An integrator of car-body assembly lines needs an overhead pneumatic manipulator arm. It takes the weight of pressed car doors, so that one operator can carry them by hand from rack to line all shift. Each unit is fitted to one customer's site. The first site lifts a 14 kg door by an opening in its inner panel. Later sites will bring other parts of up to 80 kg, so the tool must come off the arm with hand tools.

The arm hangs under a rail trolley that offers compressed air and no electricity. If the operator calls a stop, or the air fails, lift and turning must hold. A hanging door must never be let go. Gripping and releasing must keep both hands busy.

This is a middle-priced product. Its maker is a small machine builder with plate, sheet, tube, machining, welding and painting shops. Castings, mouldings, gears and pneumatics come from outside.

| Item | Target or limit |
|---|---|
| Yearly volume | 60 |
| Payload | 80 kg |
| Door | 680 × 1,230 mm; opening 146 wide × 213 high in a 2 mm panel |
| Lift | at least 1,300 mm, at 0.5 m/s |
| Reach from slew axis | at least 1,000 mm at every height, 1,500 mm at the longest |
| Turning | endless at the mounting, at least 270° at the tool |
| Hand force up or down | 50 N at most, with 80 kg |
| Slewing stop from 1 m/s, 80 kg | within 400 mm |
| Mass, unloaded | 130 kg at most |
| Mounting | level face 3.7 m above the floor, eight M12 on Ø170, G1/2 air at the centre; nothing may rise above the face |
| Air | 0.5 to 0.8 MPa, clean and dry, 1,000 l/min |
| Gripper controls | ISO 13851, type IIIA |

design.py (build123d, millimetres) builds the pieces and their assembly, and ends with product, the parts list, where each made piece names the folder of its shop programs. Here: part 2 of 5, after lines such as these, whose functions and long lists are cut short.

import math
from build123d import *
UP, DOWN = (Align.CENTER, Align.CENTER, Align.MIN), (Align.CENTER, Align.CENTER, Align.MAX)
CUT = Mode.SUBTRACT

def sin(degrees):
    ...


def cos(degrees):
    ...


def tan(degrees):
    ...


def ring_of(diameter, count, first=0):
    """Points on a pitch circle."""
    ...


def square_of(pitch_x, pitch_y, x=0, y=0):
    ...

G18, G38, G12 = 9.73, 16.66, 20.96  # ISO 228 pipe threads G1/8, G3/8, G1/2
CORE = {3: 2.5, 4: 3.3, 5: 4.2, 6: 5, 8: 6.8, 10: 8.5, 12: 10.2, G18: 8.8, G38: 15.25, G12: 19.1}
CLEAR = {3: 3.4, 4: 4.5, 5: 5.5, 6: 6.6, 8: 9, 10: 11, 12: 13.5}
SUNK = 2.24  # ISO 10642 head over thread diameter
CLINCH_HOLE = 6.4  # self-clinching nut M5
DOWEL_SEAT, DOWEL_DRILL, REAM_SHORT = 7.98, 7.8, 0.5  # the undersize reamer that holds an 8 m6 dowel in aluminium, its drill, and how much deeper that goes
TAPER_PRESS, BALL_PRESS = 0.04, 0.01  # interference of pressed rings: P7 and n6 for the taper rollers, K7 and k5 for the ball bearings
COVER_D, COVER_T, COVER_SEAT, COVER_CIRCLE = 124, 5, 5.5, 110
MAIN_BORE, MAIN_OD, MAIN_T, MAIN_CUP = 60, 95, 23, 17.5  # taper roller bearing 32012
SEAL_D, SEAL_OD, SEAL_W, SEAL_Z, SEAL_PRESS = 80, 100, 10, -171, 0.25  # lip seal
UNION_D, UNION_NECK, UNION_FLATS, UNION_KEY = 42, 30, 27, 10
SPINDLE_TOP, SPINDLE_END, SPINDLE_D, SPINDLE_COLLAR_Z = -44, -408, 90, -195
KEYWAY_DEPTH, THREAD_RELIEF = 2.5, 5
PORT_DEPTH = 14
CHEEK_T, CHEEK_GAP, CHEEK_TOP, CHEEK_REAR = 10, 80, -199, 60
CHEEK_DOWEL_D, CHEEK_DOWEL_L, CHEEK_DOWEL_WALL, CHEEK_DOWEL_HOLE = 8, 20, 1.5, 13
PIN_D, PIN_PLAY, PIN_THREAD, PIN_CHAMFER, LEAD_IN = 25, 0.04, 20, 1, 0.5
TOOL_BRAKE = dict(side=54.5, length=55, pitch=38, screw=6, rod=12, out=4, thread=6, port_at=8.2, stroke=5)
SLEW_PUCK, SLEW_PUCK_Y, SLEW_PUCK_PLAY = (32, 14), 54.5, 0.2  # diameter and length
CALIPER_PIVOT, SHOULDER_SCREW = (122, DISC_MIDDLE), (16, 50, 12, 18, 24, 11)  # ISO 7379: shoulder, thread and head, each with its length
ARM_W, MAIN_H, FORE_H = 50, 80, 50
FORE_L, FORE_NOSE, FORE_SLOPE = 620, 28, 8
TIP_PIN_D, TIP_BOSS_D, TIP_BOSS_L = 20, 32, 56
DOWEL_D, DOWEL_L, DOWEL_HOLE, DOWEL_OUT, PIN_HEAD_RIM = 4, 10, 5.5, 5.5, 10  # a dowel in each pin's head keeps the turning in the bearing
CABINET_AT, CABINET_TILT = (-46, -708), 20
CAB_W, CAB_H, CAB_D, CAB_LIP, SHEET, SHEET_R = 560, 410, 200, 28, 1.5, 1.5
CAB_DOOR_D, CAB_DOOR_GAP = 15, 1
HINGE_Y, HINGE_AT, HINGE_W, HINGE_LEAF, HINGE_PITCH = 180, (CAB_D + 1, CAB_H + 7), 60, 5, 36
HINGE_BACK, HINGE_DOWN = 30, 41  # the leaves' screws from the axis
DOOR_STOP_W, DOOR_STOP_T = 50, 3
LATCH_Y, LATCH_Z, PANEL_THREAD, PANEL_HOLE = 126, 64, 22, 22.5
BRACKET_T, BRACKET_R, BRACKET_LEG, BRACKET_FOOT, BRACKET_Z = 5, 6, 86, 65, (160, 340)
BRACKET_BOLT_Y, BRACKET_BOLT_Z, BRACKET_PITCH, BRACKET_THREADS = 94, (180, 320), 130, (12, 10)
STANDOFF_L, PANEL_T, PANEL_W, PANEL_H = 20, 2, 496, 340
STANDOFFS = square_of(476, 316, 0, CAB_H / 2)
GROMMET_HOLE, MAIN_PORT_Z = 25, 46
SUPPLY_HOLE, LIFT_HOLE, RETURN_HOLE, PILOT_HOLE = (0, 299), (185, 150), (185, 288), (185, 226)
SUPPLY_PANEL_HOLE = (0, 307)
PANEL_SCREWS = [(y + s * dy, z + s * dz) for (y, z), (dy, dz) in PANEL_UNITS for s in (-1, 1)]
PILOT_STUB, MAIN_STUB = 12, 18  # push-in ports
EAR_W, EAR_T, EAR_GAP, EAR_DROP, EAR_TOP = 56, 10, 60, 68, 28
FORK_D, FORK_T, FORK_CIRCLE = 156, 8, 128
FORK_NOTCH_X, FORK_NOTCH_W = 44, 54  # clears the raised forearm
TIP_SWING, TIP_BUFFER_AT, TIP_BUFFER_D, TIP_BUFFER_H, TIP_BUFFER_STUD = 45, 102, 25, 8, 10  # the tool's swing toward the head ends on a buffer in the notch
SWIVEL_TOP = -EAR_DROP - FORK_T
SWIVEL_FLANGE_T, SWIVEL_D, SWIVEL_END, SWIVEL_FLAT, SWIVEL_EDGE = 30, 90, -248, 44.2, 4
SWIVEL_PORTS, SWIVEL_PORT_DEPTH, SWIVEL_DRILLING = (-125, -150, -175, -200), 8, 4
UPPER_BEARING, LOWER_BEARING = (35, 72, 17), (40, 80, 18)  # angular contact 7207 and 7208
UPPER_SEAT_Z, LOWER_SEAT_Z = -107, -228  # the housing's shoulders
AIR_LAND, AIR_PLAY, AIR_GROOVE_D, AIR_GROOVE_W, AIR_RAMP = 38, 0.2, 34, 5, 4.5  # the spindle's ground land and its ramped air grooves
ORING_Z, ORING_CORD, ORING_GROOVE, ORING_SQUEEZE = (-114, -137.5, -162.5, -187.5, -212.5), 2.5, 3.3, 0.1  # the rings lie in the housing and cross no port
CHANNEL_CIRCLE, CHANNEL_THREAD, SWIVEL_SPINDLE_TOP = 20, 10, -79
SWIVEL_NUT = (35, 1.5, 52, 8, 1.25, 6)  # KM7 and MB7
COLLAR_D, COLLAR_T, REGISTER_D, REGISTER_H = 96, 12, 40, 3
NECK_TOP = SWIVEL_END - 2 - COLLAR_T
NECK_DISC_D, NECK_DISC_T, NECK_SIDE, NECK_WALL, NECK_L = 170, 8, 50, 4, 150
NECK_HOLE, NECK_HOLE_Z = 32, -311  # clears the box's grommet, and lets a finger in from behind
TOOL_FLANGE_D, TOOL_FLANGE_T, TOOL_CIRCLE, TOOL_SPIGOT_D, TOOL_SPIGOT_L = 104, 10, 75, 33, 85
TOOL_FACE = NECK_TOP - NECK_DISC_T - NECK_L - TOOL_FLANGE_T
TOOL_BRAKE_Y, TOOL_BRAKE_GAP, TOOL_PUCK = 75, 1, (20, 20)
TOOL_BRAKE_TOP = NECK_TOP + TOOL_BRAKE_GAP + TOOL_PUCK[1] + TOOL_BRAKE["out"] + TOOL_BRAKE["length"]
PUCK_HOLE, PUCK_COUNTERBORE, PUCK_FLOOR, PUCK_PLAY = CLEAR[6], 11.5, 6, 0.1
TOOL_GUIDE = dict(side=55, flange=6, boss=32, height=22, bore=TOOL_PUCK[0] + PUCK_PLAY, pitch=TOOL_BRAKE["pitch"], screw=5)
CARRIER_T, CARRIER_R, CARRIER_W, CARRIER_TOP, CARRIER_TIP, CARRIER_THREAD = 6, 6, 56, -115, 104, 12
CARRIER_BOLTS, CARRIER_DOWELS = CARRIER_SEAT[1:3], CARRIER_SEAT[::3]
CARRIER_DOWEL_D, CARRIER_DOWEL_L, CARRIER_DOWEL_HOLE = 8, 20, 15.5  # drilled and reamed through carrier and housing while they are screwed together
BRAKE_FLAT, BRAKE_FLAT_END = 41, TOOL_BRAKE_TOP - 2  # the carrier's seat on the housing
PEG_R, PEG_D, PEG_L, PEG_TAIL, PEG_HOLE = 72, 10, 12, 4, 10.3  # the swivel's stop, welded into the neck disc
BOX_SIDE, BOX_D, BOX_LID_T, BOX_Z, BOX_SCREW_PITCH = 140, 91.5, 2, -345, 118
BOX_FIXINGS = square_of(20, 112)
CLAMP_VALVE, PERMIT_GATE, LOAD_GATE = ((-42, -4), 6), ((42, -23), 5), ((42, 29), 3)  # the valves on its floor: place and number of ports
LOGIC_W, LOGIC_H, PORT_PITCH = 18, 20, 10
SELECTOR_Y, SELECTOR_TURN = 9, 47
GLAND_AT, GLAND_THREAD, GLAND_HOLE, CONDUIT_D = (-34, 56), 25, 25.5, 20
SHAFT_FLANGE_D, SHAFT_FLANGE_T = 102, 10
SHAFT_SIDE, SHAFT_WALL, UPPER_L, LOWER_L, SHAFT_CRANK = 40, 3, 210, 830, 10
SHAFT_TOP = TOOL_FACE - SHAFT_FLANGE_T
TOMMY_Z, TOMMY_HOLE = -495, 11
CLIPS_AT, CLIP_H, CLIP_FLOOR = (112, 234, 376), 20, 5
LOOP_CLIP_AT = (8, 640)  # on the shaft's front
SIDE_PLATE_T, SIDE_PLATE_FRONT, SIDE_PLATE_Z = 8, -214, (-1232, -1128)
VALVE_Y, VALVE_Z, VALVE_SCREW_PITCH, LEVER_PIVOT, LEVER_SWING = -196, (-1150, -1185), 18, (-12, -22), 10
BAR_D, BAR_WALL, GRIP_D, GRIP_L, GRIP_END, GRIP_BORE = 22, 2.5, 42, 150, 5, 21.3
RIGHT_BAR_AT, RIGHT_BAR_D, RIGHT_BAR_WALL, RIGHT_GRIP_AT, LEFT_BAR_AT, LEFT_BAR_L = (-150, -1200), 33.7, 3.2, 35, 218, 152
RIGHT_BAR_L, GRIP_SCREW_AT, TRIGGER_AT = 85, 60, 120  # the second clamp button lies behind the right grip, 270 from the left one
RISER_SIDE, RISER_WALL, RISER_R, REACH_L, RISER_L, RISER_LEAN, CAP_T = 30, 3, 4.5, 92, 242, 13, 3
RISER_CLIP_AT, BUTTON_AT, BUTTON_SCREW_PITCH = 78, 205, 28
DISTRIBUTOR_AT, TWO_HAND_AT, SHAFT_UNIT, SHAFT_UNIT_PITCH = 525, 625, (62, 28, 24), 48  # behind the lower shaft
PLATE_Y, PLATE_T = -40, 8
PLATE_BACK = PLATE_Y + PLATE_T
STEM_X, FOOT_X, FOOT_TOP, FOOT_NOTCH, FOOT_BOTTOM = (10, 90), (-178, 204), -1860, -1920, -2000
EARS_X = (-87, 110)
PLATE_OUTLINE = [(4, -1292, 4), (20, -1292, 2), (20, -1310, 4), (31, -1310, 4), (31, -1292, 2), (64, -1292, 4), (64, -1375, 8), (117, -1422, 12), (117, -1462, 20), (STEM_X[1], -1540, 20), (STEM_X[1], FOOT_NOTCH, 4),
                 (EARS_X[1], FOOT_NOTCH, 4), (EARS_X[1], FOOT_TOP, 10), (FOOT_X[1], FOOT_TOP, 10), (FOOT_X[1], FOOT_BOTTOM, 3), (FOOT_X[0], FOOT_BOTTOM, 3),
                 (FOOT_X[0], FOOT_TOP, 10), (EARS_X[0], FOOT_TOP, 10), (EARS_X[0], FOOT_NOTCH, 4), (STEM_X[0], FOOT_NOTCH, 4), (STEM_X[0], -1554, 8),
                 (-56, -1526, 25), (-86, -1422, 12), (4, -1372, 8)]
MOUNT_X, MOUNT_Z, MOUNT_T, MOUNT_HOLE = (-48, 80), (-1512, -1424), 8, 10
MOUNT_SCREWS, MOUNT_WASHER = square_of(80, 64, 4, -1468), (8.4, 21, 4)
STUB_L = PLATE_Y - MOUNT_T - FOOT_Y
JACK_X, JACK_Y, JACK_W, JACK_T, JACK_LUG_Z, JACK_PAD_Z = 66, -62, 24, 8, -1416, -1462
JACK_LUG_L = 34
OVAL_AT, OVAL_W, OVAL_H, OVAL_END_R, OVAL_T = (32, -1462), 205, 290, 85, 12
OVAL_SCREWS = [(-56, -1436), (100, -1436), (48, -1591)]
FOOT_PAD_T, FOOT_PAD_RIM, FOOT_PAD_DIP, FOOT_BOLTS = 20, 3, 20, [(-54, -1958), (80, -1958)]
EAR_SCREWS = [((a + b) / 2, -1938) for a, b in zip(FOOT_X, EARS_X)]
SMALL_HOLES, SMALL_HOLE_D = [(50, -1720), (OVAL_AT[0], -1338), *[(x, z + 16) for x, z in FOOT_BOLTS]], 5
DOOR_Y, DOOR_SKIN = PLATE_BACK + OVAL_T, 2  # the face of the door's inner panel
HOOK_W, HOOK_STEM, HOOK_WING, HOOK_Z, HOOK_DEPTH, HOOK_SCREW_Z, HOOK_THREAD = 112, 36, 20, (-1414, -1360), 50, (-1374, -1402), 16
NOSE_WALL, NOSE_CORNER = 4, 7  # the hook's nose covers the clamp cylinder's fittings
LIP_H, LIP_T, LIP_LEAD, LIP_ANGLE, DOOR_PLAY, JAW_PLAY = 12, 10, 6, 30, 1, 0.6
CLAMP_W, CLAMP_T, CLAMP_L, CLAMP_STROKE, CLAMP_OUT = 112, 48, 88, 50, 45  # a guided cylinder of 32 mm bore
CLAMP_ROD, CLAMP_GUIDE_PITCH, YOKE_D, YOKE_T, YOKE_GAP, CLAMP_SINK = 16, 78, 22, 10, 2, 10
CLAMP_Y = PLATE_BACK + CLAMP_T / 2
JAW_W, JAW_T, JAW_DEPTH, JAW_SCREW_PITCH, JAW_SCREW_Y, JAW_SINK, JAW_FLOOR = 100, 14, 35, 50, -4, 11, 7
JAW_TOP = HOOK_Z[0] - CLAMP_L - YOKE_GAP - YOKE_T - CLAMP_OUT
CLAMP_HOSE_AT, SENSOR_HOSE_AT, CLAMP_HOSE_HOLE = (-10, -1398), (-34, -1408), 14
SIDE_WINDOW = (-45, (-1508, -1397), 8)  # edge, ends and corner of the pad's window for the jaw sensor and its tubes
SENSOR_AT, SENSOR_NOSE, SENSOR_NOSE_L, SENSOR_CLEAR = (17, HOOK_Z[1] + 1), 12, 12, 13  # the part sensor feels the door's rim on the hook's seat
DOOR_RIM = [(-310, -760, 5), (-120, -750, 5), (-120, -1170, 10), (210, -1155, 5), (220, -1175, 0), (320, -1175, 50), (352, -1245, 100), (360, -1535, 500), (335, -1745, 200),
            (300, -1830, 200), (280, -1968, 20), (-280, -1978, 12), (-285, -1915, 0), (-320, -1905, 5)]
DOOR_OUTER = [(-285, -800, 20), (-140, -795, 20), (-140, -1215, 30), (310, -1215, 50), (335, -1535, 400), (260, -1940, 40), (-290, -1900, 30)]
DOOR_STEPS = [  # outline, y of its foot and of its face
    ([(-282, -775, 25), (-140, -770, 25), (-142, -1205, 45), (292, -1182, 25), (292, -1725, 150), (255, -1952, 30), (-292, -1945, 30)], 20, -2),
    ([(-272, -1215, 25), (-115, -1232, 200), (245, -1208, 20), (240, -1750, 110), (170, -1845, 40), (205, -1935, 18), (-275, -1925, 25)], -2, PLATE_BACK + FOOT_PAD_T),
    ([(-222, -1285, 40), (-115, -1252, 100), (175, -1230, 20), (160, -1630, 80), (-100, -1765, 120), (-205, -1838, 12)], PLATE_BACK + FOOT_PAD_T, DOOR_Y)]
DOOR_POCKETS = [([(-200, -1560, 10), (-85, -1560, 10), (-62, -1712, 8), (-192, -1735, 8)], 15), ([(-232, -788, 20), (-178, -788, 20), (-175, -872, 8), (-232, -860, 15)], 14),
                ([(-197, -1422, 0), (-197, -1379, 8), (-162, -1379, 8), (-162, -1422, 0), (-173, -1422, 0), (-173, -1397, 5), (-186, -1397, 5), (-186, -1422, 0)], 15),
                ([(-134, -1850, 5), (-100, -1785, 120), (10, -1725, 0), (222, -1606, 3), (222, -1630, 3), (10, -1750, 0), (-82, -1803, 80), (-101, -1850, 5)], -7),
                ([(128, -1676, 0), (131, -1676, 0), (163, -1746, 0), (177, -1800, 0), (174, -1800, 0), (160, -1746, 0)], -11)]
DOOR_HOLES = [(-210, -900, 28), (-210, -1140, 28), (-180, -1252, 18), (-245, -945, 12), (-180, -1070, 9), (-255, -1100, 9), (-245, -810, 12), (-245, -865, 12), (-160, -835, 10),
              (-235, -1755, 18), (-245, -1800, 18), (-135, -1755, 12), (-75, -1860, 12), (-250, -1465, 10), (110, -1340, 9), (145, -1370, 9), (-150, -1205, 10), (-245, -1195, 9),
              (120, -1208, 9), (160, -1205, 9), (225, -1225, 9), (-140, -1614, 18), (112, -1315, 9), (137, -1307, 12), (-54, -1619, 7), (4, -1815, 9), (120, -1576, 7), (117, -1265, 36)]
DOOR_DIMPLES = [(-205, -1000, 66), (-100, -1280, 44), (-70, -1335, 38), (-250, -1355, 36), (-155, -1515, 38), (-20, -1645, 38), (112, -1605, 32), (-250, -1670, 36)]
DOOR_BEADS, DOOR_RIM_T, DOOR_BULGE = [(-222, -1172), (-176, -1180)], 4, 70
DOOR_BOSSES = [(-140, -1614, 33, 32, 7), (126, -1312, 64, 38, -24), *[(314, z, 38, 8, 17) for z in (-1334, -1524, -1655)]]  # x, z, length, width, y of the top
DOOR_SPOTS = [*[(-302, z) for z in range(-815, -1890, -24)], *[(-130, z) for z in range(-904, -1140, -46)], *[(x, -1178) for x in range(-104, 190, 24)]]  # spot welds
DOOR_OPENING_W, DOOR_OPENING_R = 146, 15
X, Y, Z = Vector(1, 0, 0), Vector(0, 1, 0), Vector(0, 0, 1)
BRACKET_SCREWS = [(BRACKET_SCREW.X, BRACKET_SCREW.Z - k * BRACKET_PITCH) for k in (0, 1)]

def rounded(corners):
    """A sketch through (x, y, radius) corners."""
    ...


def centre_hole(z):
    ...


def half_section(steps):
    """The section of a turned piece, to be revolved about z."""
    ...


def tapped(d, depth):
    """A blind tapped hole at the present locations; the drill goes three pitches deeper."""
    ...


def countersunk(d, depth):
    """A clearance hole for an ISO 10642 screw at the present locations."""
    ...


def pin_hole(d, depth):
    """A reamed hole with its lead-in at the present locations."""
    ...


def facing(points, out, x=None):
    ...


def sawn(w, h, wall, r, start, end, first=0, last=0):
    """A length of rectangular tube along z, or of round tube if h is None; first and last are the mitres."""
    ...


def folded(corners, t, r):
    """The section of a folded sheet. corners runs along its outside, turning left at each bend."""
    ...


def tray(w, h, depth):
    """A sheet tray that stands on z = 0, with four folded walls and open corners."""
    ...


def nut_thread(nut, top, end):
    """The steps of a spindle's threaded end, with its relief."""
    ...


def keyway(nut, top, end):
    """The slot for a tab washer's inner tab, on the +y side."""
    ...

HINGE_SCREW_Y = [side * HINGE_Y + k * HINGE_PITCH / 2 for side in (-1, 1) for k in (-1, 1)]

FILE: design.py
SIDE_LIP_L = CAB_H - 2 * CAB_LIP - 1


def make_cabinet_side():
    """x along the cabinet's depth, y along its height from the middle; the lip folds up."""
    bend = SHEET + SHEET_R
    with BuildPart() as side:
        extrude(rounded([(0, -CAB_H / 2, bend), (CAB_D - bend, -CAB_H / 2, 0), (CAB_D - bend, CAB_H / 2, 0), (0, CAB_H / 2, bend)]), amount=SHEET, dir=Z)
        extrude(Plane.XZ * folded([(CAB_D / 2, 0), (CAB_D, 0), (CAB_D, CAB_LIP)], SHEET, SHEET_R), amount=SIDE_LIP_L / 2, both=True)
    return side.part


DOOR_LATCH_HOLES = [(side * LATCH_Y, LATCH_Z - CAB_H / 2) for side in (-1, 1)]
DOOR_HINGE_HOLES = [(x, HINGE_AT[1] - HINGE_DOWN - CAB_H / 2) for x in HINGE_SCREW_Y]


def make_cabinet_door():
    with BuildPart() as door:
        add(tray(CAB_W, CAB_H, CAB_DOOR_D))
        with Locations(*DOOR_LATCH_HOLES):
            Hole(PANEL_HOLE / 2)
        with Locations(*DOOR_HINGE_HOLES):
            Hole(CLINCH_HOLE / 2)
    return door.part


def make_door_stop():
    """A strip on the hinge's door leaf, with the hinge's axis at y = 0. Its upper end lands on the cabinet's top when the door is level."""
    side, foot = DOOR_STOP_W / 2, -HINGE_DOWN - 8
    top = (HINGE_RISE + (HINGE_OUT + HINGE_LEAF) * cos(CABINET_TILT)) / sin(CABINET_TILT)
    with BuildPart() as stop:
        extrude(rounded([(-side, foot, 5), (side, foot, 5), (side, top, 5), (-side, top, 5)]), amount=DOOR_STOP_T, dir=Z)
        with Locations(*[(k * HINGE_PITCH / 2, -HINGE_DOWN) for k in (-1, 1)]):
            Hole(CLEAR[5] / 2)
    return stop.part


def make_valve_panel():
    with BuildPart() as panel:
        with BuildSketch():
            with Locations((0, CAB_H / 2)):
                RectangleRounded(PANEL_W, PANEL_H, 8)
            with Locations(*STANDOFFS, *PANEL_SCREWS):
                Circle(CLEAR[5] / 2, mode=CUT)
            with Locations(SUPPLY_PANEL_HOLE, LIFT_HOLE, RETURN_HOLE, PILOT_HOLE):
                Circle(GROMMET_HOLE / 2, mode=CUT)
        extrude(amount=PANEL_T)
    return panel.part


BRACKET_BOLT_OUT = BRACKET_BOLT_Y - CHEEK_GAP / 2 - CHEEK_T


def cabinet_bracket(hand):
    """The leg lies on z = 0 against a cheek, the foot on x = 0 against the cabinet."""
    with BuildPart() as bracket:
        section = folded([(-BRACKET_LEG, 0), (0, 0), (0, BRACKET_FOOT)], BRACKET_T, BRACKET_R)
        extrude(Plane.XZ.offset(-hand * sum(BRACKET_Z) / 2) * section, amount=(BRACKET_Z[1] - BRACKET_Z[0]) / 2, both=True)
        for (x, z), d in zip(BRACKET_SCREWS, BRACKET_THREADS):
            with Locations((x, hand * z)):
                Hole(CLEAR[d] / 2)
        with facing([(0, hand * z, BRACKET_BOLT_OUT) for z in BRACKET_BOLT_Z], X):
            Hole(CLEAR[8] / 2)
    return bracket.part


def make_near_bracket():
    return cabinet_bracket(1)


def make_far_bracket():
    return cabinet_bracket(-1)


# ================================================================ fork and swivel
FORK_BOLTS, TOOL_SCREWS, CHANNELS = ring_of(FORK_CIRCLE, 4, 45), ring_of(TOOL_CIRCLE, 4), ring_of(CHANNEL_CIRCLE, 4, 45)
COLLAR_SCREWS = TOOL_SCREWS  # in line, so that a driver reaches them through the tool flange


def make_fork_ear():
    with BuildPart() as ear:
        extrude(rounded([(-EAR_W / 2, -EAR_DROP, 0), (EAR_W / 2, -EAR_DROP, 0), (EAR_W / 2, EAR_TOP, 14), (-EAR_W / 2, EAR_TOP, 14)]), amount=EAR_T, dir=Z)
        with facing([(0, 0, 0)], -Z):
            pin_hole(TIP_PIN_D, EAR_T)
        with facing([(0, -TIP_PIN_D / 2 - DOWEL_OUT, 0)], -Z):
            Cylinder(DOWEL_D / 2, DOWEL_HOLE, align=DOWN, mode=CUT)
    return ear.part


def make_fork_flange():
    with BuildPart() as flange:
        with BuildSketch():
            Circle(FORK_D / 2)
            with Locations((FORK_NOTCH_X, 0)):
                RectangleRounded(FORK_D, FORK_NOTCH_W, 5, align=(Align.MIN, Align.CENTER), mode=CUT)
            with Locations(*FORK_BOLTS):
                Circle(CLEAR[10] / 2, mode=CUT)
        extrude(amount=FORK_T)
    return flange.part


SWIVEL_NECK_Z = SWIVEL_TOP - SWIVEL_FLANGE_T
SWIVEL_FLAT_TOP = SWIVEL_NECK_Z - 8
AIR_BORE, ORING_SEAT = AIR_LAND + AIR_PLAY, AIR_LAND + 2 * (1 - ORING_SQUEEZE) * ORING_CORD
RAMP_SLOPE = TIP_SWING - FORE_SLOPE
RAMP = Rot(0, RAMP_SLOPE, 0) * Pos(TIP_BUFFER_AT, 0, -FORE_H / 2 - TIP_BUFFER_H)  # the buffer's seat
SWIVEL_OUTSIDE = [(FORK_D, SWIVEL_TOP, SWIVEL_EDGE), (FORK_D, SWIVEL_NECK_Z, 1), (SWIVEL_D, SWIVEL_NECK_Z), (SWIVEL_D, SWIVEL_END, 1)]
UPPER_SEAT, LOWER_SEAT = UPPER_BEARING[1] - BALL_PRESS, LOWER_BEARING[1] - BALL_PRESS
SWIVEL_LOWER_BORE = [(LOWER_SEAT, SWIVEL_END, 1), (LOWER_SEAT, LOWER_SEAT_Z), (LOWER_BEARING[1] - 8, LOWER_SEAT_Z), (LOWER_BEARING[1] - 8, LOWER_SEAT_Z + 2),
                     (AIR_BORE + 3, LOWER_SEAT_Z + 2), (AIR_BORE, LOWER_SEAT_Z + 7)]  # the cone leads the spindle in
SWIVEL_UPPER_BORE = [(AIR_BORE, UPPER_SEAT_Z - 2, 0.5), (UPPER_BEARING[1] - 8, UPPER_SEAT_Z - 2), (UPPER_BEARING[1] - 8, UPPER_SEAT_Z), (UPPER_SEAT, UPPER_SEAT_Z), (UPPER_SEAT, SWIVEL_TOP, 1)]


def make_swivel_housing():
    with BuildPart() as housing:
        revolve(half_section([(FORK_CIRCLE, SWIVEL_TOP), *SWIVEL_OUTSIDE, *SWIVEL_LOWER_BORE, *SWIVEL_UPPER_BORE, (SWIVEL_D, SWIVEL_TOP)]), Axis.Z)
        with Locations(*[(0, 0, z) for z in ORING_Z]):
            Cylinder(ORING_SEAT / 2, ORING_GROOVE, mode=CUT)
        with Locations(*[(x, y, SWIVEL_TOP) for x, y in FORK_BOLTS]):
            Cylinder(CLEAR[10] / 2, SWIVEL_FLANGE_T, align=DOWN, mode=CUT)
        for at, end in (((SWIVEL_FLAT + SWIVEL_D / 2, 0), SWIVEL_END), ((0, BRAKE_FLAT + SWIVEL_D / 2), BRAKE_FLAT_END)):  # seats for the elbows and the brake
            with Locations((*at, SWIVEL_FLAT_TOP)):
                Box(SWIVEL_D, SWIVEL_D, SWIVEL_FLAT_TOP - end, align=DOWN, mode=CUT)
        with facing([(SWIVEL_FLAT, 0, z) for z in SWIVEL_PORTS], X):
            tapped(G18, SWIVEL_PORT_DEPTH)
            Cylinder(SWIVEL_DRILLING / 2, SWIVEL_FLAT, align=DOWN, mode=CUT)
        with facing([(x, BRAKE_FLAT, z) for x, z in CARRIER_BOLTS], Y):
            tapped(8, CARRIER_THREAD)
        with facing([(x, BRAKE_FLAT, z) for x, z in CARRIER_DOWELS], Y):
            Cylinder(DOWEL_SEAT / 2, CARRIER_DOWEL_HOLE, align=DOWN, mode=CUT)
            Cylinder(DOWEL_DRILL / 2, CARRIER_DOWEL_HOLE + REAM_SHORT, align=DOWN, mode=CUT)
        with Locations(RAMP):
            Box(SWIVEL_D, FORK_NOTCH_W, SWIVEL_FLANGE_T, align=UP, mode=CUT)
            tapped(6, TIP_BUFFER_STUD + 2)
    return housing.part


SWIVEL_NUT_Z, LOWER_RING_Z = UPPER_SEAT_Z + UPPER_BEARING[2], LOWER_SEAT_Z - LOWER_BEARING[2]
SWIVEL_THREAD_END, SWIVEL_SPINDLE_END = SWIVEL_NUT_Z - 1.5, NECK_TOP - REGISTER_H
LOWER_JOURNAL = LOWER_BEARING[0] + BALL_PRESS
SWIVEL_STEPS = [(UPPER_BEARING[0], UPPER_SEAT_Z - 1), (AIR_LAND, UPPER_SEAT_Z - 4.5), (AIR_LAND, LOWER_SEAT_Z + 1.5), (LOWER_JOURNAL, LOWER_SEAT_Z - 0.5), (LOWER_JOURNAL, LOWER_RING_Z),
                (LOWER_BEARING[0] + 8, LOWER_RING_Z), (LOWER_BEARING[0] + 8, NECK_TOP + COLLAR_T), (COLLAR_D, NECK_TOP + COLLAR_T, 0.5), (COLLAR_D, NECK_TOP, 0.5), (REGISTER_D, NECK_TOP),
                (REGISTER_D, SWIVEL_SPINDLE_END, 0.5)]
AIR_GROOVES = [[(AIR_LAND, z + AIR_GROOVE_W / 2 + AIR_RAMP), (AIR_GROOVE_D, z + AIR_GROOVE_W / 2), (AIR_GROOVE_D, z - AIR_GROOVE_W / 2), (AIR_LAND, z - AIR_GROOVE_W / 2 - AIR_RAMP)] for z in SWIVEL_PORTS]


def make_swivel_spindle():
    with BuildPart() as spindle:
        revolve(half_section([*centre_hole(SWIVEL_SPINDLE_TOP)[::-1], *nut_thread(SWIVEL_NUT, SWIVEL_SPINDLE_TOP, SWIVEL_THREAD_END), *SWIVEL_STEPS, (0, SWIVEL_SPINDLE_END)]), Axis.Z)
        for groove in AIR_GROOVES:
            revolve(half_section(groove), Axis.Z, mode=CUT)
        with Locations(*[(x, y, SWIVEL_SPINDLE_TOP) for x, y in CHANNELS]):  # one channel for each air groove, plugged at the top
            Hole(CORE[G18] / 2, SWIVEL_SPINDLE_TOP - SWIVEL_SPINDLE_END)
        for z, out in ((SWIVEL_SPINDLE_TOP, Z), (SWIVEL_SPINDLE_END, -Z)):
            with facing([(x, y, z) for x, y in CHANNELS], out):
                Cylinder(G18 / 2, CHANNEL_THREAD, align=DOWN, mode=CUT)
        for (x, y), z in zip(CHANNELS, SWIVEL_PORTS):
            with facing([(x, y, z)], (x, y, 0)):
                Cylinder(SWIVEL_DRILLING / 2, AIR_BORE, align=UP, mode=CUT)
        extrude(keyway(SWIVEL_NUT, SWIVEL_SPINDLE_TOP, SWIVEL_THREAD_END), amount=2 * KEYWAY_DEPTH, mode=CUT)
        with facing([(x, y, NECK_TOP + COLLAR_T) for x, y in COLLAR_SCREWS], Z):
            Cylinder(8 / 2, COLLAR_T, align=DOWN, mode=CUT)
    return spindle.part


PEG_STEPS = [(0, -NECK_DISC_T - PEG_TAIL), (PEG_D, -NECK_DISC_T - PEG_TAIL), (PEG_D, PEG_L, 1), (0, PEG_L)]


def make_neck_disc():
    """The neck's top flange, which is also the tool brake's disc."""
    with BuildPart() as disc:
        Cylinder(NECK_DISC_D / 2, NECK_DISC_T, align=UP)
        Hole(REGISTER_D / 2 + 0.2)
        with facing([(x, y, 0) for x, y in COLLAR_SCREWS], -Z):
            countersunk(8, NECK_DISC_T)
        with Locations((PEG_R, 0)):
            Hole(PEG_HOLE / 2)
    return disc.part


def make_stop_peg():
    """z = 0 is the neck disc's top face."""
    with BuildPart() as peg:
        revolve(half_section(PEG_STEPS), Axis.Z)
    return peg.part


NECK_FOOT = TOOL_FACE + TOOL_FLANGE_T


def make_neck_tube():
    with BuildPart() as tube:
        add(sawn(NECK_SIDE, NECK_SIDE, NECK_WALL, 2 * NECK_WALL, NECK_FOOT, NECK_FOOT + NECK_L))
        with facing([(0, -NECK_SIDE / 2, NECK_HOLE_Z)], -Y):
            Hole(NECK_HOLE / 2)
        with facing([(x, -NECK_SIDE / 2, BOX_Z + z) for x, z in BOX_FIXINGS], -Y):
            Cylinder(4 / 2, 2 * NECK_WALL, align=DOWN, mode=CUT)
    return tube.part


TOOL_FLANGE_STEPS = [(0, -TOOL_SPIGOT_L), (TOOL_SPIGOT_D, -TOOL_SPIGOT_L, 2), (TOOL_SPIGOT_D, 0), (TOOL_FLANGE_D, 0, 1), (TOOL_FLANGE_D, TOOL_FLANGE_T, 1), (0, TOOL_FLANGE_T)]


def make_tool_flange():
    with BuildPart() as flange:
        revolve(half_section(TOOL_FLANGE_STEPS), Axis.Z)
        with Locations(*TOOL_SCREWS):
            Hole(10 / 2)
        with facing([(0, 0, TOMMY_Z - TOOL_FACE)], X):
            Hole(TOMMY_HOLE / 2)
    return flange.part


CARRIER_SCREWS = square_of(TOOL_BRAKE["pitch"], TOOL_BRAKE["pitch"], BRAKE_FLAT - TOOL_BRAKE_Y, 0)


def make_brake_carrier():
    """The shelf lies on z = 0 and reaches to -x; the brake cylinder hangs under it."""
    with BuildPart() as carrier:
        section = folded([(BRAKE_FLAT - CARRIER_TIP, 0), (0, 0), (0, CARRIER_TOP - TOOL_BRAKE_TOP)], CARRIER_T, CARRIER_R)
        extrude(Plane.XZ * section, amount=CARRIER_W / 2, both=True)
        with Locations(*CARRIER_SCREWS):
            Hole(TOOL_GUIDE["screw"] / 2)
        for points, d in ((CARRIER_BOLTS, CLEAR[8]), (CARRIER_DOWELS, CARRIER_DOWEL_D)):
            with facing([(0, y, z - TOOL_BRAKE_TOP) for y, z in points], X):
                Hole(d / 2)
    return carrier.part


def make_tool_brake_puck():
    d, length = TOOL_PUCK
    with BuildPart() as pad:
        Cylinder(d / 2, length, align=UP)
        chamfer(pad.edges().filter_by(GeomType.CIRCLE).sort_by(Axis.Z)[-1], LEAD_IN)
        with Locations((0, 0, length)):
            CounterBoreHole(PUCK_HOLE / 2, PUCK_COUNTERBORE / 2, length - PUCK_FLOOR)
    return pad.part


def make_tool_puck_guide():
    """z = 0 lies on the brake cylinder's front face. Its boss also stops the swivel's peg."""
    side, flange, boss, height, bore, pitch, screw = TOOL_GUIDE.values()
    with BuildPart() as guide:
        Box(side, side, flange, align=UP)
        Cylinder(boss / 2, height, align=UP)
        with Locations((0, 0, height)):
            pin_hole(bore, height)
        with Locations(*square_of(pitch, pitch)):
            Hole(CLEAR[screw] / 2)
    return guide.part


def port_row(count):
    """The places of a small valve's ports, from its middle."""
    return [(k - (count - 1) / 2) * PORT_PITCH for k in range(count)]


BOX_POSTS = square_of(BOX_SCREW_PITCH, BOX_SCREW_PITCH)
BLOCK_SCREWS = [(x, y + port_row(ports)[end]) for (x, y), ports in (CLAMP_VALVE, PERMIT_GATE, LOAD_GATE) for end in (0, -1)]


def make_selector_box():
    with BuildPart() as box:
        add(tray(BOX_SIDE, BOX_SIDE, BOX_D))
        with Locations(*BOX_POSTS, *BLOCK_SCREWS):
            Hole(CLEAR[5] / 2)
        with Locations(*BOX_FIXINGS):
            Hole(CLEAR[4] / 2)
        with Locations((0, NECK_HOLE_Z - BOX_Z)):
            Hole(GROMMET_HOLE / 2)
        with facing([(GLAND_AT[0], -BOX_SIDE / 2, GLAND_AT[1])], -Y):
            Cylinder(GLAND_HOLE / 2, SHEET, align=DOWN, mode=CUT)
    return box.part


def make_selector_lid():
    with BuildPart() as lid:
        with BuildSketch():
            RectangleRounded(BOX_SIDE, BOX_SIDE, 3)
            with Locations(*BOX_POSTS):
                Circle(CLEAR[5] / 2, mode=CUT)
            with Locations((0, SELECTOR_Y)):
                Circle(PANEL_HOLE / 2, mode=CUT)
        extrude(amount=BOX_LID_T)
    return lid.part


# ================================================================ shaft and handles
def make_shaft_flange():
    with BuildPart() as flange:
        Cylinder(SHAFT_FLANGE_D / 2, SHAFT_FLANGE_T, align=UP)
        Hole(SHAFT_SIDE / 2 - SHAFT_WALL)
        with Locations(*TOOL_SCREWS):
            Hole(CLEAR[10] / 2)
    return flange.part


SHAFT_TUBE = (SHAFT_SIDE, SHAFT_SIDE, SHAFT_WALL, 2 * SHAFT_WALL)
RISER_TUBE = (RISER_SIDE, RISER_SIDE, RISER_WALL, RISER_R)
BAR_TUBE, RIGHT_BAR_TUBE = (BAR_D, None, BAR_WALL, 0), (RIGHT_BAR_D, None, RIGHT_BAR_WALL, 0)
CRANK_MITRE, FOOT_MITRE, RISER_MITRE = SHAFT_CRANK / 2, (90 + SHAFT_CRANK) / 2, (90 - RISER_LEAN) / 2
BUTTON_SCREWS = [BUTTON_AT + side * BUTTON_SCREW_PITCH / 2 for side in (-1, 1)]
SHAFT_UNIT_SCREWS = [z + side * SHAFT_UNIT_PITCH / 2 for z in (DISTRIBUTOR_AT, TWO_HAND_AT) for side in (-1, 1)]


def make_upper_shaft():
    with BuildPart() as tube:
        add(sawn(*SHAFT_TUBE, 0, UPPER_L, 0, -CRANK_MITRE))
        with facing([(0, 0, SHAFT_TOP - TOMMY_Z)], Y):
            Hole(TOMMY_HOLE / 2)
    return tube.part


def make_lower_shaft():
    with BuildPart() as tube:
        add(sawn(*SHAFT_TUBE, 0, LOWER_L, CRANK_MITRE, FOOT_MITRE))
        with facing([(0, -SHAFT_SIDE / 2, z) for z in CLIPS_AT], -Y):
            Cylinder(3 / 2, 2 * SHAFT_WALL, align=DOWN, mode=CUT)
        with facing([(SHAFT_SIDE / 2, *LOOP_CLIP_AT)], X):
            Cylinder(3 / 2, 2 * SHAFT_WALL, align=DOWN, mode=CUT)
        with facing([(-SHAFT_SIDE / 2, 0, z) for z in SHAFT_UNIT_SCREWS], -X):
            Cylinder(4 / 2, 2 * SHAFT_WALL, align=DOWN, mode=CUT)
    return tube.part


def make_shaft_stub():
    return sawn(*SHAFT_TUBE, 0, STUB_L, -FOOT_MITRE, 0)


def make_mount_plate():
    with BuildPart() as plate:
        with BuildSketch():
            with Locations((sum(MOUNT_X) / 2, sum(MOUNT_Z) / 2)):
                RectangleRounded(MOUNT_X[1] - MOUNT_X[0], MOUNT_Z[1] - MOUNT_Z[0], 6)
            with Locations(*MOUNT_SCREWS):  # wide, so that the gripper can be levelled
                Circle(MOUNT_HOLE / 2, mode=CUT)
        extrude(amount=MOUNT_T)
    return plate.part


def tab(length):
    return rounded([(-JACK_W / 2, 0, 0), (-JACK_W / 2, -length, 5), (JACK_W / 2, -length, 5), (JACK_W / 2, 0, 0)])


def make_jack_lug():
    with BuildPart() as lug:
        extrude(tab(JACK_LUG_L), amount=JACK_T, dir=Z)
        with Locations((0, JACK_Y - PLATE_Y)):
            Hole(8 / 2)
    return lug.part


def make_jack_pad():
    with BuildPart() as pad:
        extrude(tab(JACK_LUG_L - MOUNT_T), amount=JACK_T, dir=Z)
    return pad.part


VALVE_SCREWS = [(VALVE_Y, z + side * VALVE_SCREW_PITCH / 2) for z in VALVE_Z for side in (-1, 1)]


def make_handle_plate():
    """Drawn in (y, z); its rear edge follows the shaft's axis."""
    rear = [(z - SHAFT_TOP + UPPER_L) * tan(SHAFT_CRANK) + 4 for z in SIDE_PLATE_Z]
    with BuildPart() as plate:
        extrude(rounded([(SIDE_PLATE_FRONT, SIDE_PLATE_Z[0], 10), (rear[0], SIDE_PLATE_Z[0], 3), (rear[1], SIDE_PLATE_Z[1], 3), (SIDE_PLATE_FRONT, SIDE_PLATE_Z[1], 10)]), amount=SIDE_PLATE_T, dir=Z)
        with Locations(*VALVE_SCREWS):
            Hole(CLEAR[4] / 2)
        with Locations(RIGHT_BAR_AT):  # for the trigger's two tubes
            Hole(CLAMP_HOSE_HOLE / 2)
    return plate.part


def make_right_bar():
    with BuildPart() as tube:
        add(sawn(*RIGHT_BAR_TUBE, 0, RIGHT_BAR_L))
        with facing([(0, -RIGHT_BAR_D / 2, GRIP_SCREW_AT)], -Y):
            Cylinder(4 / 2, 2 * RIGHT_BAR_WALL, align=DOWN, mode=CUT)
    return tube.part

def make_left_bar():
    return sawn(*BAR_TUBE, 0, LEFT_BAR_L, RISER_LEAN, 0)


def make_handle_reach():
    return sawn(*RISER_TUBE, 0, REACH_L, 0, -RISER_MITRE)


def make_handle_riser():
    with BuildPart() as tube:
        add(sawn(*RISER_TUBE, 0, RISER_L, RISER_MITRE, 0))
        with facing([(RISER_SIDE / 2, 0, z) for z in (RISER_CLIP_AT, *BUTTON_SCREWS)], X):
            Cylinder(3 / 2, 2 * RISER_WALL, align=DOWN, mode=CUT)
    return tube.part


def make_riser_cap():
    with BuildPart() as cap:
        with BuildSketch():
            RectangleRounded(RISER_SIDE - 2, RISER_SIDE - 2, RISER_R - 1)
        extrude(amount=CAP_T)
    return cap.part


# ================================================================ gripper
HOOK_X = OVAL_AT[0]
HOOK_SCREWS = [(HOOK_X, z) for z in HOOK_SCREW_Z]
CLAMP_SCREWS = square_of(46, 32, HOOK_X, HOOK_Z[0] - 54)
JAW_SCREWS = [(side * JAW_SCREW_PITCH / 2, JAW_SCREW_Y) for side in (-1, 1)]


def make_gripper_plate():
    with BuildPart() as plate:
        extrude(rounded(PLATE_OUTLINE), amount=PLATE_T, dir=Z)
        with Locations(*MOUNT_SCREWS):
            Hole(8 / 2)
        with Locations(*OVAL_SCREWS, *EAR_SCREWS, *CLAMP_SCREWS):
            Hole(6 / 2)
        with Locations(*SMALL_HOLES):
            Hole(SMALL_HOLE_D / 2)
        with Locations(SENSOR_AT):
            Hole(SENSOR_NOSE / 2)
        with Locations(*HOOK_SCREWS, *FOOT_BOLTS):
            Hole(CLEAR[8] / 2)
        with Locations(CLAMP_HOSE_AT, SENSOR_HOSE_AT):
            Hole(CLAMP_HOSE_HOLE / 2)
    return plate.part


def make_oval_pad():
    """It backs the door's inner panel round the opening. z = 0 is the face toward the door."""
    a, b, r = OVAL_W / 2, OVAL_H / 2, OVAL_END_R
    flank = (a * a + b * b - 2 * b * r) / (2 * (a - r))
    x, y = r * (flank - a) / (flank - r), (b - r) * flank / (flank - r)  # where flank and end meet
    edge, (foot, top), corner = SIDE_WINDOW
    with BuildPart() as pad:
        with BuildSketch():
            with BuildLine(Plane((*OVAL_AT, 0))):
                ThreePointArc((x, -y), (a, 0), (x, y))
                ThreePointArc((x, y), (0, b), (-x, y))
                ThreePointArc((-x, y), (-a, 0), (-x, -y))
                ThreePointArc((-x, -y), (0, -b), (x, -y))
            make_face()
            with Locations((HOOK_X, sum(HOOK_Z) / 2)):
                Rectangle(HOOK_STEM + 2, HOOK_Z[1] - HOOK_Z[0] + 2, mode=CUT)
            with Locations((HOOK_X, HOOK_Z[0] - CLAMP_L / 2)):
                Rectangle(CLAMP_W + 2, CLAMP_L + 2, mode=CUT)
            with Locations((edge, foot)):
                RectangleRounded(HOOK_X - edge, top - foot, corner, align=Align.MIN, mode=CUT)
            with Locations(SENSOR_AT):
                Circle(SENSOR_CLEAR / 2, mode=CUT)
            with Locations(CLAMP_HOSE_AT):  # clears the grommet
                Circle(CLAMP_HOSE_HOLE / 2 + 3.5, mode=CUT)
        extrude(amount=OVAL_T)
        with facing([(x, z, 0) for x, z in OVAL_SCREWS], -Z):
            countersunk(6, OVAL_T)
    return pad.part


def make_foot_pad():
    left, right, top, dip = FOOT_X[0] - FOOT_PAD_RIM, FOOT_X[1] + FOOT_PAD_RIM, FOOT_TOP + FOOT_PAD_RIM, FOOT_NOTCH - FOOT_PAD_DIP
    ear_left, ear_right, bottom = EARS_X[0] + FOOT_PAD_RIM, EARS_X[1] - FOOT_PAD_RIM, FOOT_BOTTOM + FOOT_PAD_DIP
    with BuildPart() as pad:
        extrude(rounded([(left, bottom, 3), (right, bottom, 3), (right, top, 12), (ear_right, top, 12), (ear_right, dip, 8), (ear_left, dip, 8), (ear_left, top, 12), (left, top, 12)]), amount=FOOT_PAD_T, dir=Z)
        with facing([(x, z, 0) for x, z in FOOT_BOLTS], -Z):
            countersunk(8, FOOT_PAD_T)
        with facing([(x, z, 0) for x, z in EAR_SCREWS], -Z):
            countersunk(6, FOOT_PAD_T)
    return pad.part


LIP_FACE, HOOK_REACH, JAW_FACE = DOOR_Y + DOOR_SKIN + DOOR_PLAY, PLATE_BACK + HOOK_DEPTH, DOOR_Y + JAW_PLAY
JAW_REACH, JAW_FOOT = JAW_FACE + JAW_DEPTH, JAW_TOP - JAW_T


def lip(z, up, reach):
    """The corners of a lip that reaches behind the door's panel, from the nose to its throat: the ramp that finds the opening, then the lead-in to the seat."""
    tip, back = z + up * LIP_H, LIP_FACE + LIP_T
    return [(reach, tip - up * (reach - back) * tan(LIP_ANGLE)), (back, tip), (LIP_FACE + LIP_LEAD * tan(LIP_ANGLE), tip), (LIP_FACE, tip - up * LIP_LEAD), (LIP_FACE, z)]


HOOK_OUTLINE = [(PLATE_BACK, HOOK_Z[0]), (HOOK_REACH, HOOK_Z[0]), *lip(HOOK_Z[1], 1, HOOK_REACH), (PLATE_BACK, HOOK_Z[1])]
JAW_OUTLINE = [(JAW_FACE, JAW_TOP), (JAW_REACH, JAW_TOP), *lip(JAW_FOOT, -1, JAW_REACH), (JAW_FACE, JAW_FOOT)]
WING_FOOT, NOSE_BACK = HOOK_Z[1] - HOOK_WING, HOOK_REACH - NOSE_WALL
PLUNGER_ROOM, PLUNGER_ROOM_DEPTH = (SENSOR_AT[0] - HOOK_X, PLATE_BACK, SENSOR_AT[1]), LIP_FACE + 1 - PLATE_BACK


def make_hook():
    """A stem that passes the oval pad, two wings that lie behind it, and under each wing a pocket behind the nose."""
    with BuildPart() as hook:
        with BuildSketch(Plane.YZ):
            Polygon(*HOOK_OUTLINE, align=None)
        extrude(amount=HOOK_W / 2, both=True)
        with Locations(*[(side * (HOOK_STEM + HOOK_W) / 2, JAW_FACE, HOOK_Z[1]) for side in (-1, 1)]):
            Box(HOOK_W, HOOK_W, HOOK_W, align=(Align.CENTER, Align.MAX, Align.MAX), mode=CUT)
        with BuildSketch(Plane.XY.offset(WING_FOOT)):
            with Locations(*[(side * (HOOK_STEM + HOOK_W) / 2, NOSE_BACK) for side in (-1, 1)]):
                RectangleRounded(HOOK_W, HOOK_W, NOSE_CORNER, align=(Align.CENTER, Align.MAX))
        extrude(amount=HOOK_Z[0] - WING_FOOT, mode=CUT)
        with facing([PLUNGER_ROOM], -Y):
            Cylinder(SENSOR_CLEAR / 2, PLUNGER_ROOM_DEPTH, align=DOWN, mode=CUT)
        with facing([(0, PLATE_BACK, z) for z in HOOK_SCREW_Z], -Y):
            tapped(8, HOOK_THREAD + 3)
    return hook.part


def make_jaw():
    with BuildPart() as jaw:
        with BuildSketch(Plane.YZ):
            Polygon(*JAW_OUTLINE, align=None)
        extrude(amount=JAW_W / 2, both=True)
        with facing([(x, y, JAW_FOOT - LIP_H) for x, y in JAW_SCREWS], -Z):
            CounterBoreHole(CLEAR[6] / 2, JAW_SINK / 2, LIP_H + JAW_T - JAW_FLOOR)
    return jaw.part


def make_car_door():
    """The workpiece: a pressed door with its window pillar; its two skins are drawn as one body."""
    def layer(y):
        return Plane.XZ.offset(-y)

    def face_at(x, z):
        return min([DOOR_STEPS[0][1]] + [y for outline, _, y in DOOR_STEPS if rounded(outline).faces()[0].is_inside((x, z, 0))])

    rim_y = DOOR_STEPS[0][1]
    dimples = [(x, face_at(x, z), z, d) for x, z, d in DOOR_DIMPLES]
    with BuildPart() as door:
        extrude(layer(rim_y) * rounded(DOOR_RIM), amount=DOOR_RIM_T, dir=Y)
        extrude(layer(rim_y) * rounded(DOOR_OUTER), amount=DOOR_BULGE, dir=Y)
        fillet(door.faces().sort_by(Axis.Y)[-1].edges(), 18)
        for outline, foot, face in DOOR_STEPS:
            extrude(layer(foot) * rounded(outline), amount=foot - face, dir=-Y)
            chamfer(door.faces().sort_by(Axis.Y)[0].edges(), min(foot - face - 1, 11))
        for outline, floor in DOOR_POCKETS:
            extrude(layer(floor) * rounded(outline), amount=DOOR_BULGE, dir=-Y, mode=CUT)
        for x, z, length, width, top in DOOR_BOSSES:
            with BuildSketch(layer(top)):
                with Locations((x, z)):
                    SlotOverall(length, width)
            extrude(amount=top - rim_y)
        with facing([(x, rim_y, z) for x, z in DOOR_SPOTS], -Y):
            Cylinder(3, 1, align=DOWN, mode=CUT)
        for x, z, d in DOOR_HOLES:
            with facing([(x, rim_y, z)], -Y):
                Cylinder(d / 2, DOOR_BULGE, align=UP, mode=CUT)
        for x, y, z, d in dimples:
            with facing([(x, y - 1, z)], -Y):
                Cone(d / 2 - 8, d / 2 + 1, 7, align=DOWN, mode=CUT)
                Cylinder(4.5, rim_y, align=DOWN, mode=CUT)
        with BuildSketch(layer(DOOR_STEPS[0][2] + 5)):
            with Locations(*DOOR_BEADS):
                SlotOverall(66, 16, rotation=90)
        extrude(amount=5, mode=CUT)
        opening = HOOK_Z[1] - JAW_FOOT
        for y, margin, depth in ((DOOR_Y, 0, DOOR_SKIN), (DOOR_Y + DOOR_SKIN, 30, DOOR_BULGE)):  # the opening, and the hollow behind it
            with BuildSketch(layer(y)):
                with Locations((HOOK_X, HOOK_Z[1] - opening / 2)):
                    RectangleRounded(DOOR_OPENING_W + margin, opening + 2 * margin, DOOR_OPENING_R + margin)
            extrude(amount=-depth, mode=CUT)
    return door.part


# ================================================================ bought parts
def hexagon(across):
    with BuildSketch() as sketch:
        RegularPolygon(across / 2, 6, major_radius=False)
    return sketch.sketch


def screw(kind, d, length):
    """ISO4762 cap, ISO7380 button, ISO10642 countersunk and ISO4017 hexagon screws; the head bears on z = 0."""
    with BuildPart() as part:
        Cylinder(d / 2, length, align=DOWN)
        chamfer(part.edges().group_by(Axis.Z)[0], min(0.12 * d, 0.6))
        if kind == "ISO4762":
            top = d
            Cylinder({4: 7, 5: 8.5, 6: 10, 8: 13, 10: 16, 12: 18}[d] / 2, top, align=UP)
            chamfer(part.edges().group_by(Axis.Z)[-1], 0.1 * d)
        elif kind == "ISO7380":
            top, head = 0.55 * d, {3: 5.7, 4: 7.6, 5: 9.5, 6: 10.5, 8: 14, 10: 17.5}[d]
            with BuildSketch(Plane.XZ):
                with BuildLine():
                    rim = Polyline((0.23 * head, top), (0, top), (0, 0), (head / 2, 0), (head / 2, 0.15 * top))
                    RadiusArc(rim @ 0, rim @ 1, 0.55 * head)
                make_face()
            revolve(axis=Axis.Z)
        elif kind == "ISO10642":
            top = 0
            Cone(d / 2, SUNK * d / 2, (SUNK - 1) * d / 2, align=DOWN)
        else:
            extrude(hexagon({8: 13, 10: 16}[d]), amount={8: 5.3, 10: 6.4}[d])
        if kind != "ISO4017":
            extrude(Pos(0, 0, top) * hexagon((0.8 if kind == "ISO4762" else 0.6) * d), amount=-0.42 * d, mode=CUT)
    return part.part


def nut(d, across, height, collar=0):
    with BuildPart() as part:
        extrude(hexagon(across), amount=height)
        if collar:  # the nylon insert's crown
            Cylinder(0.47 * across, height + collar, align=UP)
        Hole(d / 2)
    return part.part


def washer(bore, outside, t):
    with BuildPart() as part:
        Cylinder(outside / 2, t, align=UP)
        Hole(bore / 2)
    return part.part


def turned(steps):
    with BuildPart() as part:
        revolve(half_section(steps), Axis.Z)
    return part.part


def make_clinch_nut():
    return turned([(5, -0.9), (CLINCH_HOLE, -0.9), (CLINCH_HOLE, 0), (8.7, 0), (8.7, 2), (5, 2)])


def make_main_cup():
    return turned([(83, 0), (MAIN_OD, 0, 1), (MAIN_OD, MAIN_CUP), (92, MAIN_CUP)])


def make_main_cone():
    """Inner ring and rollers; the rollers are one band."""
    return turned([(MAIN_BORE, 0), (67, 0), (67, 2), (83.9, 2), (91.8, MAIN_CUP), (77, MAIN_T - 3.5), (77, MAIN_T), (MAIN_BORE, MAIN_T, 1), (MAIN_BORE, 1)])


def angular_ring(bearing, outer):
    """One ring of a sealed angular contact bearing; the balls are one band on the inner ring."""
    bore, od, w = bearing
    mean, ball = (bore + od) / 2, 0.3 * (od - bore)
    with BuildPart() as ring:
        if outer:
            revolve(half_section([(bore + 11.2, 0), (od, 0, 1), (od, w, 1), (bore + 11.2, w), (bore + 11.2, w - 1), (od - 11, w - 1), (od - 11, 1), (bore + 11.2, 1)]), Axis.Z)
        else:
            revolve(half_section([(bore + 11, 0), (bore, 0, 1), (bore, w, 1), (bore + 11, w)]), Axis.Z)
        with Locations((0, 0, w / 2)):
            Torus(mean / 2, ball / 2 + 0.03 * outer, mode=CUT if outer else Mode.ADD)
    return ring.part


def dowel(d, length):
    return turned([(0, 0), (d + BALL_PRESS, 0, d / 10), (d + BALL_PRESS, length, d / 10), (0, length)])


def make_caliper_screw():
    """Its shoulder seats on z = 0."""
    d, length, thread, thread_l, head, head_l = SHOULDER_SCREW
    with BuildPart() as part:
        revolve(half_section([(0, -thread_l), (thread, -thread_l, 1), (thread, 0), (d - PIN_PLAY, 0), (d - PIN_PLAY, length), (head, length), (head, length + head_l, 1), (0, length + head_l)]), Axis.Z)
        extrude(Pos(0, 0, length + head_l) * hexagon(d / 2), amount=-head_l / 2, mode=CUT)
    return part.part


def make_slew_brake_puck():
    """Its steel back lies on z = 0."""
    d, length = SLEW_PUCK
    return turned([(0, 0), (d, 0, LEAD_IN), (d, length, LEAD_IN), (0, length)])


def make_spring_pin():
    with BuildPart() as pin:
        Cylinder(CHEEK_DOWEL_D / 2, CHEEK_DOWEL_L, align=DOWN)
        chamfer(pin.edges().filter_by(GeomType.CIRCLE), CHEEK_DOWEL_WALL / 2)
        Hole(CHEEK_DOWEL_D / 2 - CHEEK_DOWEL_WALL)
        Box(CHEEK_DOWEL_D, 1, CHEEK_DOWEL_L, align=(Align.MIN, Align.CENTER, Align.MAX), mode=CUT)
    return pin.part


def make_tip_buffer():
    return turned([(0, -TIP_BUFFER_STUD), (6, -TIP_BUFFER_STUD, 0.6), (6, 0), (TIP_BUFFER_D, 0), (TIP_BUFFER_D, TIP_BUFFER_H, 1), (0, TIP_BUFFER_H)])


def make_o_ring():
    with BuildPart() as ring:
        Torus((AIR_LAND + ORING_CORD) / 2, ORING_CORD / 2)
    return ring.part


def make_lip_seal():
    return turned([(SEAL_D + 4, 0), (SEAL_OD + SEAL_PRESS, 0, 0.7), (SEAL_OD + SEAL_PRESS, SEAL_W, 0.7), (SEAL_OD - 5, SEAL_W), (SEAL_OD - 5, 3), (SEAL_D + 6, 3), (SEAL_D + 7, 8), (SEAL_D + 4, 9.5), (SEAL_D, 7), (SEAL_D + 4, 3)])


def slotted_nut(d, pitch, outside, height, sheet, slot):
    with BuildPart() as part:
        revolve(half_section([(d, 0), (outside - 7, 0), (outside, 2), (outside, height), (d, height)]), Axis.Z)
        with PolarLocations(outside / 2, 4):
            Box(6, slot - 1, height, align=UP, mode=CUT)
    return part.part


def tab_washer(d, pitch, outside, height, sheet, slot):
    """With its inner tab in the spindle's keyway, and one outer tab bent up into the nut."""
    with BuildPart() as part:
        Cylinder(outside / 2 - 0.5, sheet, align=UP)
        Hole(d / 2 + 0.1)
        with Locations((0, d / 2)):
            Box(slot - 0.3, 2 * KEYWAY_DEPTH - 0.6, sheet, align=UP)
        with Locations((outside / 2 - 1.8, 0)):
            Box(sheet, slot - 1.4, sheet + 5, align=UP)
    return part.part


def make_union_rotor():
    """Its air passage is a hexagon, which a key reaches through the inlet."""
    with BuildPart() as rotor:
        extrude(hexagon(26), amount=7)
        revolve(half_section([(0, -10), (G12, -10, 1), (G12, 0), (18, 0), (18, 14), (26, 14), (26, 18), (18, 18), (18, 26), (0, 26)]), Axis.Z)
        extrude(hexagon(UNION_KEY), amount=26, both=True, mode=CUT)
    return rotor.part


UNION_TOP = -SPINDLE_TOP - 0.5


def make_union_stator():
    with BuildPart() as stator:
        neck = -SPINDLE_TOP - COVER_SEAT - 0.5
        revolve(half_section([(18.1, 7.5), (UNION_D, 7.5, 1), (UNION_D, neck, 1), (UNION_NECK, neck), (UNION_NECK, UNION_TOP), (G12, UNION_TOP), (G12, UNION_TOP - PORT_DEPTH), (12, UNION_TOP - PORT_DEPTH),
                              (12, 26.1), (18.1, 26.1), (18.1, 18.05), (26.1, 18.05), (26.1, 13.95), (18.1, 13.95)]), Axis.Z)
        with Locations((UNION_FLATS / 2 + 5, 0, neck), (-UNION_FLATS / 2 - 5, 0, neck)):
            Box(10, UNION_NECK, COVER_SEAT, align=UP, mode=CUT)
    return stator.part


# push-in fittings: tube, thread, its length, hexagon, its height, body, height of the tube's axis, reach
MAIN_ELBOW, PILOT_ELBOW = (12, G12, 9, 24, 7, 21, 19, 30), (4, G18, 6, 13, 5, 10.5, 13, 18.5)
LONG_ELBOW = (4, G18, 6, 13, 8, 13, 30, 20)


def fitting_stud(tube, thread, length, across, hex_h, body, axis, reach):
    with BuildPart() as stud:
        extrude(hexagon(across), amount=hex_h)
        Cylinder(thread / 2, length, align=DOWN)
        Cylinder(0.35 * tube + 1.02, hex_h + 3, align=UP)
        Hole(0.33 * tube)
    return stud.part


def fitting_body(tube, thread, length, across, hex_h, body, axis, reach, tee=False):
    """The swivelling body; its tube goes in from +x, and in a tee from -x too."""
    with BuildPart() as part:
        with Locations((0, 0, hex_h)):
            Cylinder(body / 2 - 0.2, axis - hex_h + body / 2 - 1, align=UP)
        for side in (1, -1)[:1 + tee]:
            with facing([(0, 0, axis)], side * X):
                Cylinder(body / 2 - 0.6, reach - 2, align=UP)
                Cylinder(tube / 2 + 2, reach, align=UP)
        with facing([(-reach if tee else -0.3 * tube, 0, axis)], X):
            Cylinder(tube / 2 + 0.1, 2 * reach, align=UP, mode=CUT)
        with Locations((0, 0, hex_h)):
            Cylinder(0.35 * tube + 1, 3, align=UP, mode=CUT)
            Cylinder(0.33 * tube, axis - hex_h, align=UP, mode=CUT)
    return part.part


def make_channel_fitting():
    return turned([(3, -6), (G18, -6, 0.5), (G18, 0), (12, 0), (12, PILOT_STUB), (8, PILOT_STUB), (8, PILOT_STUB + 2), (4.2, PILOT_STUB + 2), (4.2, 0), (3, 0)])


def make_channel_plug():
    with BuildPart() as plug:
        Cylinder(G18 / 2, 8, align=DOWN)
        extrude(hexagon(5), amount=-4, mode=CUT)
    return plug.part


def brake_body(side, length, pitch, screw, rod, out, thread, port_at, stroke):
    """The rear face lies on z = 0; the release port and the spring room's vent face -y. One piston is drawn, and no spring."""
    cap = 2 * port_at
    with BuildPart() as body:
        for z, w, h in ((0, side, cap), (cap, side - 0.6, length - 2 * cap), (length - cap, side, cap)):
            with BuildSketch(Plane.XY.offset(z)):
                RectangleRounded(w, w, 0.1 * side)
            extrude(amount=h)
        with Locations((side / 2, 0, length / 2), (-side / 2, 0, length / 2)):  # sensor grooves
            Box(6, 5.2, length - 2 * cap, mode=CUT)
        with Locations(*square_of(pitch, pitch)):
            Hole(0.43 * screw)
            Cylinder(screw / 2, 2 * screw, align=UP, mode=CUT)
        with Locations(*[(x, y, length) for x, y in square_of(pitch, pitch)]):
            Cylinder(screw / 2, 2 * screw, align=DOWN, mode=CUT)
        with facing([(0, -side / 2, length - port_at)], -Y):
            Cylinder(G18 / 2, 7.5, align=DOWN, mode=CUT)
        with facing([(0, -side / 2, z) for z in (port_at, length - port_at)], -Y):
            Cylinder(1, side / 2 - rod / 2 - 1, align=DOWN, mode=CUT)
        with Locations((0, 0, cap - 4)):
            Cylinder(pitch / 2 - 1, stroke + 8, align=UP, mode=CUT)
            Cylinder(rod / 2 + 0.05, length, align=UP, mode=CUT)
        with Locations((0, 0, port_at - 1.5)):
            Cylinder(rod / 2 + 3, length - 2 * port_at + 3, align=UP, mode=CUT)
    return body.part


def brake_rod(side, length, pitch, screw, rod, out, thread, port_at, stroke):
    """With its piston, drawn in by the air."""
    with BuildPart() as part:
        with Locations((0, 0, 2 * port_at - 4)):
            Cylinder(pitch / 2 - 1.05, 8, align=UP)
            Cylinder(rod / 2, length + out - 2 * port_at + 4, align=UP)
        if thread:
            with Locations((0, 0, length + out)):
                Cylinder(thread / 2, 1.8 * thread, align=DOWN, mode=CUT)
    return part.part


CLAMP_BORE, CLAMP_FLOOR, CLAMP_PISTON = 32, 14, 10
CLAMP_PORTS = [(x, 13.5, 0) for x in (46, 29)]  # in its rear face, under the hook's left wing
CLAMP_HOLES = [(HOOK_X - x, CLAMP_T / 2, HOOK_Z[0] - z) for x, z in CLAMP_SCREWS]
JAW_SENSOR_AT = (CLAMP_W / 2, (OVAL_T - CLAMP_T) / 2, CLAMP_FLOOR + CLAMP_OUT + CLAMP_PISTON / 2)  # on its side, within the pad's thickness
GUIDE_RODS = [(side * CLAMP_GUIDE_PITCH / 2, 0) for side in (-1, 1)]


def make_clamp_cylinder():
    """The rear face with its ports lies on z = 0; the sensor groove faces +x. Its air drillings are left out."""
    with BuildPart() as body:
        with BuildSketch():
            RectangleRounded(CLAMP_W, CLAMP_T, 3)
            with Locations(*GUIDE_RODS):
                Circle(CLAMP_ROD / 2 + 0.05, mode=CUT)
            with Locations(JAW_SENSOR_AT[:2]):
                Rectangle(6, 5.2, mode=CUT)
            with Locations((0, -CLAMP_T / 2)):  # the relief between its two seats
                Rectangle(34, 2, mode=CUT)
        extrude(amount=CLAMP_L)
        with Locations((0, 0, CLAMP_FLOOR)):
            Cylinder(CLAMP_BORE / 2, CLAMP_STROKE + CLAMP_PISTON, align=UP, mode=CUT)
            Cylinder(CLAMP_ROD / 2 + 0.05, CLAMP_L, align=UP, mode=CUT)
        with facing(CLAMP_HOLES, Y):
            CounterBoreHole(CLEAR[6] / 2, 11 / 2, CLAMP_SINK)
        with facing(CLAMP_PORTS, -Z):
            Cylinder(G18 / 2, 7.5, align=DOWN, mode=CUT)
        with facing([JAW_SENSOR_AT], X):
            Cylinder(3 / 2, 7.5, align=DOWN, mode=CUT)
    return body.part


YOKE_FACE = CLAMP_L + YOKE_GAP + YOKE_T
YOKE_HOLES = [(x, y - CLAMP_Y) for x, y in JAW_SCREWS]


def make_clamp_rod():
    """Piston, rod, both guide rods and their yoke, fully in."""
    with BuildPart() as rod:
        with Locations((0, 0, YOKE_FACE)):
            Box(CLAMP_W - 2, YOKE_D, YOKE_T, align=DOWN)
            Cylinder(CLAMP_ROD / 2, YOKE_FACE - CLAMP_FLOOR, align=DOWN)
            with Locations(*GUIDE_RODS):
                Cylinder(CLAMP_ROD / 2, YOKE_FACE - 1, align=DOWN)
            with Locations(*YOKE_HOLES):
                Cylinder(6 / 2, YOKE_T, align=DOWN, mode=CUT)
        with Locations((0, 0, CLAMP_FLOOR)):
            Cylinder(CLAMP_BORE / 2 - 0.05, CLAMP_PISTON, align=UP)
    return rod.part
